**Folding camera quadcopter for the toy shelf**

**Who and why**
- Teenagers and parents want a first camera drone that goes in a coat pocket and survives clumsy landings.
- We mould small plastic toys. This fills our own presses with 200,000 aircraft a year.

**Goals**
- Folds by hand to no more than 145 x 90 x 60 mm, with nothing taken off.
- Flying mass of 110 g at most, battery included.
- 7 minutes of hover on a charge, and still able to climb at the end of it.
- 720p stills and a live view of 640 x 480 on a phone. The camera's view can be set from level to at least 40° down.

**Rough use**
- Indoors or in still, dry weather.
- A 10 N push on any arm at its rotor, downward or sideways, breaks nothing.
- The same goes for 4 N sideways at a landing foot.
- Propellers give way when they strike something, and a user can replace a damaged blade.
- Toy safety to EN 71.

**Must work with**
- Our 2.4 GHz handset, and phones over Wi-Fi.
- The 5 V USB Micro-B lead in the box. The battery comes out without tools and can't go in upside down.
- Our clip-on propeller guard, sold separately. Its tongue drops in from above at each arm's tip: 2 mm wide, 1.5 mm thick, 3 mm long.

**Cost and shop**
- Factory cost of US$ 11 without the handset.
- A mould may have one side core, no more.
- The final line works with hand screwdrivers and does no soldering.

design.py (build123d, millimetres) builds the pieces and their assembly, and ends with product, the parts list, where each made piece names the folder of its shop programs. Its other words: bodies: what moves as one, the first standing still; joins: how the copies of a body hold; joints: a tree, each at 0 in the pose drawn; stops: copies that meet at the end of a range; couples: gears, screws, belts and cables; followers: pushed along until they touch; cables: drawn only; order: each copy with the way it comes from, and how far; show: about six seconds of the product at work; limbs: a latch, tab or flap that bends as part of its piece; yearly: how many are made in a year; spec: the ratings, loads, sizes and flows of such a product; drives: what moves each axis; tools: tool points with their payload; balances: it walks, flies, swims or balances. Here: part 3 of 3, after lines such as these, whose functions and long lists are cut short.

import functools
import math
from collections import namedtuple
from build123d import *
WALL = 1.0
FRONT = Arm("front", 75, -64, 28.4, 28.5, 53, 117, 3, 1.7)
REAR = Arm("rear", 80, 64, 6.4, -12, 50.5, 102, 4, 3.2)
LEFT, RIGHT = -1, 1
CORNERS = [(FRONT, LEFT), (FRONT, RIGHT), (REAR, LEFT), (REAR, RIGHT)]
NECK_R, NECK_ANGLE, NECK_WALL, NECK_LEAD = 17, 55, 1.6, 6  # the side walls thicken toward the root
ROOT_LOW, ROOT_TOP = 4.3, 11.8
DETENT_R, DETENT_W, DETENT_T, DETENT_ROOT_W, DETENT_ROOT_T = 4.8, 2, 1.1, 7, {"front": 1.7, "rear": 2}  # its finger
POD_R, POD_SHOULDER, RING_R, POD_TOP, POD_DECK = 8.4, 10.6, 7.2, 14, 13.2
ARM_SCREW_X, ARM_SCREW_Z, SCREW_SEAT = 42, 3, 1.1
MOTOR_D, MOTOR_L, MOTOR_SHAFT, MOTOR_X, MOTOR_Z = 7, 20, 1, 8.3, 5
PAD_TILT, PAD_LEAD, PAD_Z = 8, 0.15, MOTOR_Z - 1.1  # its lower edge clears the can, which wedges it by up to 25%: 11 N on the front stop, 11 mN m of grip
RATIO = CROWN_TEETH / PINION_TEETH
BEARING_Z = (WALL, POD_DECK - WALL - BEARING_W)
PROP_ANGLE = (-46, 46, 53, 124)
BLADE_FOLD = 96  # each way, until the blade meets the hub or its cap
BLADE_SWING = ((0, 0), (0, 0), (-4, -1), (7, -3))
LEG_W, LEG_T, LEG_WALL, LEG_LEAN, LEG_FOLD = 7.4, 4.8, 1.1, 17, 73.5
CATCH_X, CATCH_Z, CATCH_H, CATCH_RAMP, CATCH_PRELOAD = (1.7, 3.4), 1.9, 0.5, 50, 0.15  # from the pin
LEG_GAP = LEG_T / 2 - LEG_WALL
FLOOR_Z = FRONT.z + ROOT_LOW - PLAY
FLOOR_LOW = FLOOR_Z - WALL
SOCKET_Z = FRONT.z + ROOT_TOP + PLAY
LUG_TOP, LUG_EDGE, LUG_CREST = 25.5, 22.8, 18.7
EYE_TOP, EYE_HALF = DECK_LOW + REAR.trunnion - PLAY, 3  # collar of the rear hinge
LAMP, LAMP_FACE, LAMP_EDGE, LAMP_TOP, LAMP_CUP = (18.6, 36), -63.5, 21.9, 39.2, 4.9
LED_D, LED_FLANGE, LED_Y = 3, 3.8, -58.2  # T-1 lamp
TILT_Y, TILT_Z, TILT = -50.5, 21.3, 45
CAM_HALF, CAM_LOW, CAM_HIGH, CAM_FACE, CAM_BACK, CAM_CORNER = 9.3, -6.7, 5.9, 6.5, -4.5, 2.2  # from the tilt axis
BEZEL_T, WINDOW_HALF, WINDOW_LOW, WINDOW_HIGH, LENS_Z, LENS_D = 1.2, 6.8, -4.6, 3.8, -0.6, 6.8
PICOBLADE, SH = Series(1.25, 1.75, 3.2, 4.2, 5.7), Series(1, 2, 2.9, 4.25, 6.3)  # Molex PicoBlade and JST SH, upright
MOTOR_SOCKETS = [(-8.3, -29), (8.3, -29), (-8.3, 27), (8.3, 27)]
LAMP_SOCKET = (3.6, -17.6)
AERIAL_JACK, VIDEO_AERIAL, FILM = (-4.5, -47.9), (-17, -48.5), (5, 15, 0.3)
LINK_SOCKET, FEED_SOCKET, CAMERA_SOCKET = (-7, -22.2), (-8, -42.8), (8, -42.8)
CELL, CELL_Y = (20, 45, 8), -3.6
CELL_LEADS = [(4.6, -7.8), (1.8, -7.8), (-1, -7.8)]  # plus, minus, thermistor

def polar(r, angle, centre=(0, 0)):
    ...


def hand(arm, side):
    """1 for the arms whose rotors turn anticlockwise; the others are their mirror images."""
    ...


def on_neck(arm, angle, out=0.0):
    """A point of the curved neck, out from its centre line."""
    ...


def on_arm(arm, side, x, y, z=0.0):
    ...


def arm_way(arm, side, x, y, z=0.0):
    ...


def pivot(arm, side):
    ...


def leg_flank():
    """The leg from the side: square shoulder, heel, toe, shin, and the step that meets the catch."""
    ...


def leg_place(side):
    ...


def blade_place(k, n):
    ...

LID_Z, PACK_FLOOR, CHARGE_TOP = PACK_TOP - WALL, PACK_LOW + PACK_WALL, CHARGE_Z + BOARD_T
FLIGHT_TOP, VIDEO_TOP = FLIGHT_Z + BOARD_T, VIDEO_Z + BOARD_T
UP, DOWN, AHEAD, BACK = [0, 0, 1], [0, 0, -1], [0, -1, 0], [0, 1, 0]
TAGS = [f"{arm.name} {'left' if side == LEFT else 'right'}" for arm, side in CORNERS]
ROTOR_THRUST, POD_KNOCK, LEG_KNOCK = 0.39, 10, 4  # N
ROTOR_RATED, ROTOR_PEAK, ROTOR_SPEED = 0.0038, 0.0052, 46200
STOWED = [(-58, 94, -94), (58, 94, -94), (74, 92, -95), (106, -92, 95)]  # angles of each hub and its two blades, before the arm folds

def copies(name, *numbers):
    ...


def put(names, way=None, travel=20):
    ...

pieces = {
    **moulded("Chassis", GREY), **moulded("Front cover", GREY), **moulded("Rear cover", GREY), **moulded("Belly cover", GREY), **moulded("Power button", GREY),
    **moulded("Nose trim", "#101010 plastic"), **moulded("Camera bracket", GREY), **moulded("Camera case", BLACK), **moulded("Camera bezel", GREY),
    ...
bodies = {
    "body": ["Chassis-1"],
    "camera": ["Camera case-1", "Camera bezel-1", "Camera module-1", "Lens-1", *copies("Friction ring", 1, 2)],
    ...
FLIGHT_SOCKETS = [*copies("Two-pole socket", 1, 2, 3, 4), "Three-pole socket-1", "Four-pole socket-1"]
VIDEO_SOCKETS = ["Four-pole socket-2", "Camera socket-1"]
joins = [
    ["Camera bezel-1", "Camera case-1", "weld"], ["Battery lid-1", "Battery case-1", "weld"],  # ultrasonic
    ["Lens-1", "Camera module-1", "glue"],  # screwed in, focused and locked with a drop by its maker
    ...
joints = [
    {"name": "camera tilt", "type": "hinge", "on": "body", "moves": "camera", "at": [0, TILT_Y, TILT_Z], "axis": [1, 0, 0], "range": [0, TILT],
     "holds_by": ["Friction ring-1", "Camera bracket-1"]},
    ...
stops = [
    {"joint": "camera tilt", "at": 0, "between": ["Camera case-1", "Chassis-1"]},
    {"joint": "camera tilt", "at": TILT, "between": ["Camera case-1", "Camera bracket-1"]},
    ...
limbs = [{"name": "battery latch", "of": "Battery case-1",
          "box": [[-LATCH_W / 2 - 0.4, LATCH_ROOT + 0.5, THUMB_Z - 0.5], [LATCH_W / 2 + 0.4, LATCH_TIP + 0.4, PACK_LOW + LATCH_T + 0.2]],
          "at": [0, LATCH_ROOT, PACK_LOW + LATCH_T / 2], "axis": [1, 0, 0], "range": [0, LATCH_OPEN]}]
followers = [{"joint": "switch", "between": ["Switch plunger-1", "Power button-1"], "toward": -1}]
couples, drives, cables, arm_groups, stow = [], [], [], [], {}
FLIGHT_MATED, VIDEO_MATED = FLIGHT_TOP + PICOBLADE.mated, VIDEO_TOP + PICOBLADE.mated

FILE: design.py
for k, (arm, side) in enumerate(CORNERS):
    tag, n, way = TAGS[k], k + 1, hand(arm, side)
    shell, cover = (tag.replace(" ", f" {kind} ").capitalize() + "-1" for kind in ("arm", "arm cover"))
    first = 1 + 2 * (arm is REAR)
    blades = copies("Blade CCW" if way > 0 else "Blade CW", first, first + 1)
    lower, upper = (copies("Bearing outer ring", m) + copies("Bearing inner ring", m) for m in (2 * n - 1, 2 * n))
    arm_screws = copies("Arm screw", 3 * n - 2, 3 * n - 1, 3 * n)
    along, across, root = arm_way(arm, side, 1, 0), arm_way(arm, side, 0, 1), pivot(arm, side)
    jaw, roof_cover = "Front cover-1" if arm is FRONT else "Chassis-1", f"{arm.name.capitalize()} cover-1"

    bodies[f"{tag} arm"] = [shell, cover, f"Motor-{n}", f"Rubber pad-{n}", lower[0], upper[0], *arm_screws]
    bodies[f"{tag} rotor"] = [f"Rotor shaft-{n}", f"Crown gear-{n}", f"Hub-{n}", f"Hub cap-{n}", lower[1], upper[1]]
    bodies[f"{tag} motor"] = [f"Motor shaft-{n}", f"Pinion-{n}"]
    joins += [[lower[0], cover, "press"], [upper[0], shell, "press"], [f"Rubber pad-{n}", shell, "glue"], [f"Pinion-{n}", f"Motor shaft-{n}", "press"],
              *([part, f"Rotor shaft-{n}", "press"] for part in (f"Crown gear-{n}", f"Hub-{n}")), [f"Hub cap-{n}", f"Hub-{n}", "snap"]]
    # The inner rings slide on the shaft, whose collar and gear lie between them
    stowed = {f"{tag} rotor": way * (STOWED[k][0] - PROP_ANGLE[k]), **{f"{tag} blade {m + 1}": STOWED[k][m + 1] - BLADE_SWING[k][m] for m in (0, 1)}}
    joints += [
        {"name": f"{tag} rotor", "type": "hinge", "on": f"{tag} arm", "moves": f"{tag} rotor", "at": list(on_arm(arm, side, 0, 0, BEARING_Z[1])),
         "axis": [0, 0, way]},
        {"name": f"{tag} motor", "type": "hinge", "on": f"{tag} arm", "moves": f"{tag} motor", "at": list(on_arm(arm, side, MOTOR_X, 0, MOTOR_Z)),
         "axis": list(along * -way)},
    ]
    for m, copy in enumerate(blades):
        bodies[f"{tag} blade {m + 1}"] = [copy]
        joints.append({"name": f"{tag} blade {m + 1}", "type": "hinge", "on": f"{tag} rotor", "moves": f"{tag} blade {m + 1}",
                       "at": list(blade_place(k, m).position), "axis": UP,
                       "range": [end - BLADE_SWING[k][m] for end in (-BLADE_FOLD, BLADE_FOLD)]})
        stops += [{"joint": f"{tag} blade {m + 1}", "at": end * way * BLADE_FOLD - BLADE_SWING[k][m], "between": [copy, f"{part}-{n}"]}
                  for end, part in ((-1, "Hub"), (1, "Hub cap"))]
    leg_steps = []
    if arm is FRONT:
        bodies[f"{tag} leg"] = [f"Leg-{n}"]
        bodies[f"{tag} arm"].append(f"Leg pin-{n}")
        joins.append([f"Leg pin-{n}", cover, "press"])
        joints.append({"name": f"{tag} leg", "type": "hinge", "on": f"{tag} arm", "moves": f"{tag} leg", "at": list(leg_place(side).position),
                       "axis": list(across * -way), "range": [0, LEG_FOLD], "lifted": True, "holds_by": [f"Leg-{n}", cover]})
        stops += [{"joint": f"{tag} leg", "at": end, "between": [f"Leg-{n}", cover]} for end in (0, LEG_FOLD)]
        for m, out in enumerate((-1, 1), 1):
            web, (y0, y1) = LEG_WALL - LEG_W / 2, sorted((out * (LEG_GAP - 0.2), out * (LEG_T / 2 + 0.1)))
            limbs.append({"name": f"{tag} leg cheek {m}", "of": f"Leg-{n}", "box": [[web + 0.1, y0, -CATCH_X[1]], [LEG_W / 2 + 0.1, y1, 5.5]],
                          "at": list((leg_place(side) * Pos(web, out * (LEG_GAP + LEG_WALL / 2), 0)).position),
                          "axis": list(Plane(leg_place(side)).z_dir * out), "range": [0, 4]})
            followers.append({"joint": f"{tag} leg cheek {m}", "between": [f"{tag} leg cheek {m}", cover], "toward": -1})
        stowed[f"{tag} leg"] = LEG_FOLD
        leg_steps = [put(f"Leg-{n}", DOWN), put(f"Leg pin-{n}", -across)]
    joints.append({"name": f"{tag} fold", "type": "hinge", "on": "body", "moves": f"{tag} arm", "at": [*root, arm.z + ROOT_LOW], "axis": [0, 0, -way],
                   "range": [0, arm.fold],
                   "after": stowed, "lifted": True, "holds_by": [roof_cover, shell]})
    stow.update(stowed)
    stops += [{"joint": f"{tag} fold", "at": end, "between": [shell, jaw]} for end in (0, arm.fold)]
    face, top = abs(root[0]) - DETENT_R, (SOCKET_Z + 4.5 if arm is FRONT else LUG_TOP - WALL - 0.2)
    span, half = sorted((side * (face - DETENT_ROOT_T[arm.name] - 0.2), side * (face + 0.4))), DETENT_ROOT_W / 2 + 0.1
    limbs.append({"name": f"{tag} detent", "of": roof_cover, "box": [[span[0], root[1] - half, arm.z + ROOT_LOW - 0.1], [span[1], root[1] + half, top]],
                  "at": [side * (face - 0.8), root[1], top], "axis": [0, side, 0], "range": [0, 5.3 if arm is FRONT else 4.7]})
    followers.append({"joint": f"{tag} detent", "between": [f"{tag} detent", shell], "toward": -1})
    couples.append({"follows": f"{tag} motor", "drive": f"{tag} rotor", "ratio": RATIO, "between": [f"Pinion-{n}", f"Crown gear-{n}"]})
    drives.append({"joint": f"{tag} rotor", "by": [f"Motor-{n}", f"Motor shaft-{n}"], "rated": ROTOR_RATED, "peak": ROTOR_PEAK, "speed": ROTOR_SPEED})

    arm_groups += [
        {"group": f"{tag} shaft", "steps": [put(f"Rotor shaft-{n}"), put(f"Crown gear-{n}", UP)]},
        {"group": f"{tag} drive", "steps": [put([f"Motor-{n}", f"Motor shaft-{n}"]), put(f"Pinion-{n}", -along)]},
        {"group": f"{tag} cover", "steps": [put(cover), put(lower, UP), *leg_steps]},
        # The hub is pressed on while the cover is off, with an anvil under the shaft's end, so that no force goes through a bearing
        {"group": f"{tag} limb", "steps": [put(shell), put(upper, DOWN), put(f"Rubber pad-{n}", DOWN), put(f"@{tag} shaft", DOWN), put(f"Hub-{n}", UP),
                                           put(f"@{tag} drive", DOWN), put(f"@{tag} cover", DOWN), put(arm_screws, DOWN), put(blades, UP),
                                           put(f"Hub cap-{n}", UP)]},
    ]

    # The two motor leads pass the cover's screw boss, follow the neck and rise through the hollow pivot. Plus, white or red, is pin 1 of every plug.
    colours = ("white", "black") if way > 0 else ("red", "blue")
    centre, entry = on_neck(arm, NECK_ANGLE), NECK_ANGLE - 8
    for outer, colour in zip((1, -1), colours):
        lead, shift = outer * way * side, 0.45 * outer
        beside = polar(0.45 * lead, entry + 90, centre)
        in_arm = [((MOTOR_X + MOTOR_L, 1.3 * lead, PAD_Z - 0.9), (1, 0, 0)), ((MOTOR_X + MOTOR_L + 4, 1.5 * lead, PAD_Z - 0.9), (1, 0.1 * lead, 0)),
                  ((ARM_SCREW_X, 2.7 * lead, 6), (1, 0, 0.3)),
                  ((*on_neck(arm, 10, -lead), 8), (*polar(1, 10), 0)),
                  ((*polar(-4.5, entry, beside), 8.4), (*polar(1, entry), 0)), ((*beside, ROOT_TOP - 0.2), (0, 0, 1))]
        x, y = abs(root[0]), root[1]
        plug = MOTOR_SOCKETS[k]
        if arm is FRONT:
            in_body = [((x - 2.7 - shift, y - 2 + shift, SOCKET_Z + 2.75), (-0.7, -0.7, 0.15)),
                       ((x - 7.4 - shift, y - 7.2 + shift, SOCKET_Z + 0.7), (-0.7, -0.2, -0.7))]
        else:
            in_body = [((x - 1.3 + shift, y - 3 - shift / 2, EYE_TOP + 1.4), (-0.45, -0.85, 0.25)), ((13.2 + shift, 34, 27), (-0.2, -0.6, 0.8)),
                       ((10.8 + shift, 29.6, 34), (-0.6, -0.8, 0))]
        cables.append({"d": 0.8, "finish": f"{colour} plastic", "through": [
            *([f"{tag} arm", list(on_arm(arm, side, *p)), list(arm_way(arm, side, *d))] for p, d in in_arm),
            *(["body", [side * p[0], p[1], p[2]], [side * d[0], d[1], d[2]]] for p, d in in_body),
            ["body", [plug[0] + side * outer * PICOBLADE.pitch / 2, plug[1], FLIGHT_MATED], DOWN]]})

# One lead from each outer crimp runs to the left lamp; two more are soldered from its legs to those of the right lamp
for lead, colour in ((-1, "black"), (1, "red")):
    left, right = ([side * LAMP[0] + 1.25 * lead, LED_Y + 4, LAMP[1]] for side in (LEFT, RIGHT))
    cables += [
        {"d": 0.6, "finish": f"{colour} plastic", "through": [
            ["body", left, BACK], ["body", [-13.8 + 0.4 * lead, -41, 37], [0.3, 1, 0]], ["body", [LAMP_SOCKET[0] - 2.4 + 0.4 * lead, -28, 36], [0.2, 1, -0.1]],
            ["body", [LAMP_SOCKET[0] + lead * PICOBLADE.pitch, LAMP_SOCKET[1], FLIGHT_MATED], DOWN]]},
        {"d": 0.6, "finish": f"{colour} plastic", "through": [
            ["body", left, [0, 1, 0.6]], *(["body", [side * 12, -50.5 + 0.4 * lead, 41], [1, 0, -0.2 * side]] for side in (LEFT, RIGHT)),
            ["body", right, [0, -1, -0.6]]]},
    ]
for (x, y), colour, size in zip(CELL_LEADS, ("red", "black", "yellow"), (1.2, 1.2, 0.7)):
    cables.append({"d": size, "finish": f"{colour} plastic",
                   "through": [["battery", [x, CELL_Y, CHARGE_TOP + 4.2], AHEAD], ["battery", [x, y, CHARGE_TOP], DOWN]]})
for k, colour in enumerate(("red", "black", "yellow", "white")):
    x = (k - 1.5) * PICOBLADE.pitch
    cables += [
        {"d": 0.6, "finish": f"{colour} plastic", "through": [
            ["body", [LINK_SOCKET[0] + x, LINK_SOCKET[1], FLIGHT_MATED], UP], ["body", [-4 + 0.6 * x, -30, 39.5], [0, -1, 0.6]],
            ["body", [-6.5 + 0.8 * x, -39.5, VIDEO_MATED + 2.4], [-0.4, -1, 0]], ["body", [FEED_SOCKET[0] + x, FEED_SOCKET[1], VIDEO_MATED], DOWN]]},
        {"d": 0.5, "finish": f"{colour} plastic", "through": [
            ["camera", [0.5 * x, TILT_Y + 1.5, TILT_Z + 2.1], BACK], ["camera", [0.5 * x, TILT_Y - CAM_BACK, TILT_Z + 2.1], BACK],
            ["body", [0.5 * x, -38, FLOOR_LOW - 1], [0, 0.2, 1]],
            ["body", [2 + 0.55 * x, -37.3, VIDEO_MATED - 2], [0.3, 0, 1]], ["body", [6 + 0.7 * x, -39.9, VIDEO_MATED + 2.7], [0.5, -1, 0]],
            ["body", [CAMERA_SOCKET[0] + (k - 1.5) * SH.pitch, CAMERA_SOCKET[1], VIDEO_TOP + SH.mated], DOWN]]},
    ]
cables.append({"d": 0.8, "finish": "black plastic", "through": [
    ["body", [*AERIAL_JACK, VIDEO_TOP + 1.8], [-0.6, 0, 1]], ["body", [-11, AERIAL_JACK[1], VIDEO_TOP + 4], [-1, 0, 0]],
    ["body", [*VIDEO_AERIAL, FLOOR_Z + FILM[2]], DOWN]]})

order = [
    *arm_groups,
    {"group": "flight board", "steps": [put("Flight board-1"),
                                        put([*FLIGHT_SOCKETS, "Barometer collar-1", "Wire aerial-1"], UP),
                                        put("Barometer pad-1", UP),
                                        put(["Power switch-1", "Switch plunger-1"], DOWN), put("Battery plug-1", DOWN)]},
    {"group": "video board", "steps": [put("Video board-1"), put(VIDEO_SOCKETS, UP)]},
    {"group": "camera unit", "steps": [put(["Camera module-1", "Lens-1"])]},
    {"group": "camera", "steps": [put("Camera case-1"), put("@camera unit", AHEAD), put("Camera bezel-1", AHEAD), put("Friction ring-1", [-1, 0, 0]),
                                  put("Friction ring-2", [1, 0, 0])]},
    {"group": "chin", "steps": [put("Camera bracket-1"), put("@camera", UP)]},
    {"group": "nose", "steps": [put("Nose trim-1"), put(copies("Lamp", 1, 2), BACK)]},
    {"group": "belly", "steps": [put("Belly cover-1"), put("Power button-1", UP)]},
    {"group": "charger", "steps": [put("Charge board-1"), put(["Battery socket-1", "USB socket-1"], UP)]},
    {"group": "battery", "steps": [put("Battery case-1"), put("Cell-1", UP), put("@charger", UP), put("Battery lid-1", UP)]},
    put("Chassis-1"),
    put("@flight board", UP, 30), put(copies("Board screw", 1, 2, 3, 4), UP),
    put("@chin", DOWN, 30), put(copies("Board screw", 7, 8, 9), UP),
    put("Film aerial-1", UP), put("@video board", UP), put(copies("Board screw", 5, 6), UP),
    put("@nose", UP),
    # Each pair of arms is closed in as soon as it is seated: the rear pair with the chassis on its back, the front pair with it upright
    *(put(f"@{tag} limb", DOWN, 30) for tag in TAGS[2:]),
    put("@belly", DOWN), put(copies("Shell screw", *range(7, 13)), DOWN),
    # The plugs come on their leads
    put([*copies("Two-pole plug", 3, 4), "Three-pole plug-1", *copies("Four-pole plug", 1, 2), "Camera plug-1"], UP),
    put("Rear cover-1", UP, 40), put(copies("Shell screw", 1, 2), DOWN, 40),
    *(put(f"@{tag} limb", UP, 30) for tag in TAGS[:2]), put(copies("Two-pole plug", 1, 2), UP),
    put("Front cover-1", UP, 25), put(copies("Shell screw", 3, 4, 5, 6), DOWN, 35),
    put("@battery", BACK, 85),
]
ROTORS = [f"{tag} rotor" for tag in TAGS]
FRONT_FOLDS, REAR_FOLDS = ({f"{tag} fold": arm.fold for tag in TAGS if tag.startswith(arm.name)} for arm in (FRONT, REAR))

product = {
    "name": "Folding toy quadcopter",
    "yearly": 200000,
    "pieces": pieces, "bodies": bodies, "joins": joins, "joints": joints, "stops": stops, "limbs": limbs, "followers": followers, "couples": couples,
    "drives": drives,
    "balances": True,
    "tools": [{"on": "Camera case-1", "at": [0, TILT_Y - CAM_FACE, TILT_Z + LENS_Z], "payload_kg": 0}],
    # Rails: VBAT, 3.7 V from the cell through the blade connector, 4.5 A in hover and 9.3 A at the limit; VON, VBAT behind the power latch Q5,
    #   0.45 A, made 3.3 V on the video board; 3.0 V, 40 mA, from VON by the flight board's regulator; VBUS, 5 V 0.3 A, from the USB socket
    #   to the charger in the battery. Switched off, nothing is fed from the cell but the MOSFETs' leakage.
    # Motors 1 to 4: low-side MOSFETs Q1 to Q4 (15 A), sockets J1 to J4, two AWG 28 leads each through the arm and its hollow pivot.
    #   A blocked motor would draw 6 A: the controller reads each motor's shunt (R13 to R16) through the amplifier U6, 1 V an ampere,
    #   in every pulse, holds it to 2.2 A, and stops all four after 0.2 s at that limit.
    # Lamps: Q6, three-pole socket J5, both on one pair of leads. Video board: J6, four leads. Camera: four leads to the video board's SH socket.
    # Inertial sensor, barometer, receiver and power button sit on the flight board; the receiver has a wire aerial, the video board a film aerial
    #   on a coaxial lead. The rotors have no brakes or encoders.
    # Stop: the handset's stop command takes the four gates low; pulling the battery isolates everything.
    "cables": cables,
    "order": order,
    "show": [
        {"light": True, "move": {"camera tilt": TILT}, "seconds": 0.6},
        {"move": {**dict.fromkeys(ROTORS, 1440), "camera tilt": 0}, "seconds": 2.6, "steady": True},
        {"move": {name: value + 1440 * (name in ROTORS) for name, value in stow.items()}, "seconds": 1},
        {"move": FRONT_FOLDS, "seconds": 1},
        {"move": REAR_FOLDS, "seconds": 1},
    ],
    "spec": {"grams": 100, "volts": 3.7, "watts": 17, "run_hours": 0.12, "loads": [
        *({"on": hub, "newtons": ROTOR_THRUST, "way": UP} for hub in copies("Hub", 1, 2, 3, 4)),
        *({"on": f"{arm.name.capitalize()} arm left-1", "newtons": POD_KNOCK, "way": DOWN, "at": list(on_arm(arm, LEFT, 0, 0, POD_DECK))} for arm in (FRONT, REAR)),
        *({"joint": f"{arm.name} right fold", "newtons": POD_KNOCK} for arm in (FRONT, REAR)),
        {"on": "Leg-1", "newtons": LEG_KNOCK, "way": list(arm_way(FRONT, LEFT, 0, 1)), "at": list((leg_place(LEFT) * Pos(0, 0, leg_flank()[3][1])).position)},
    ]},
}
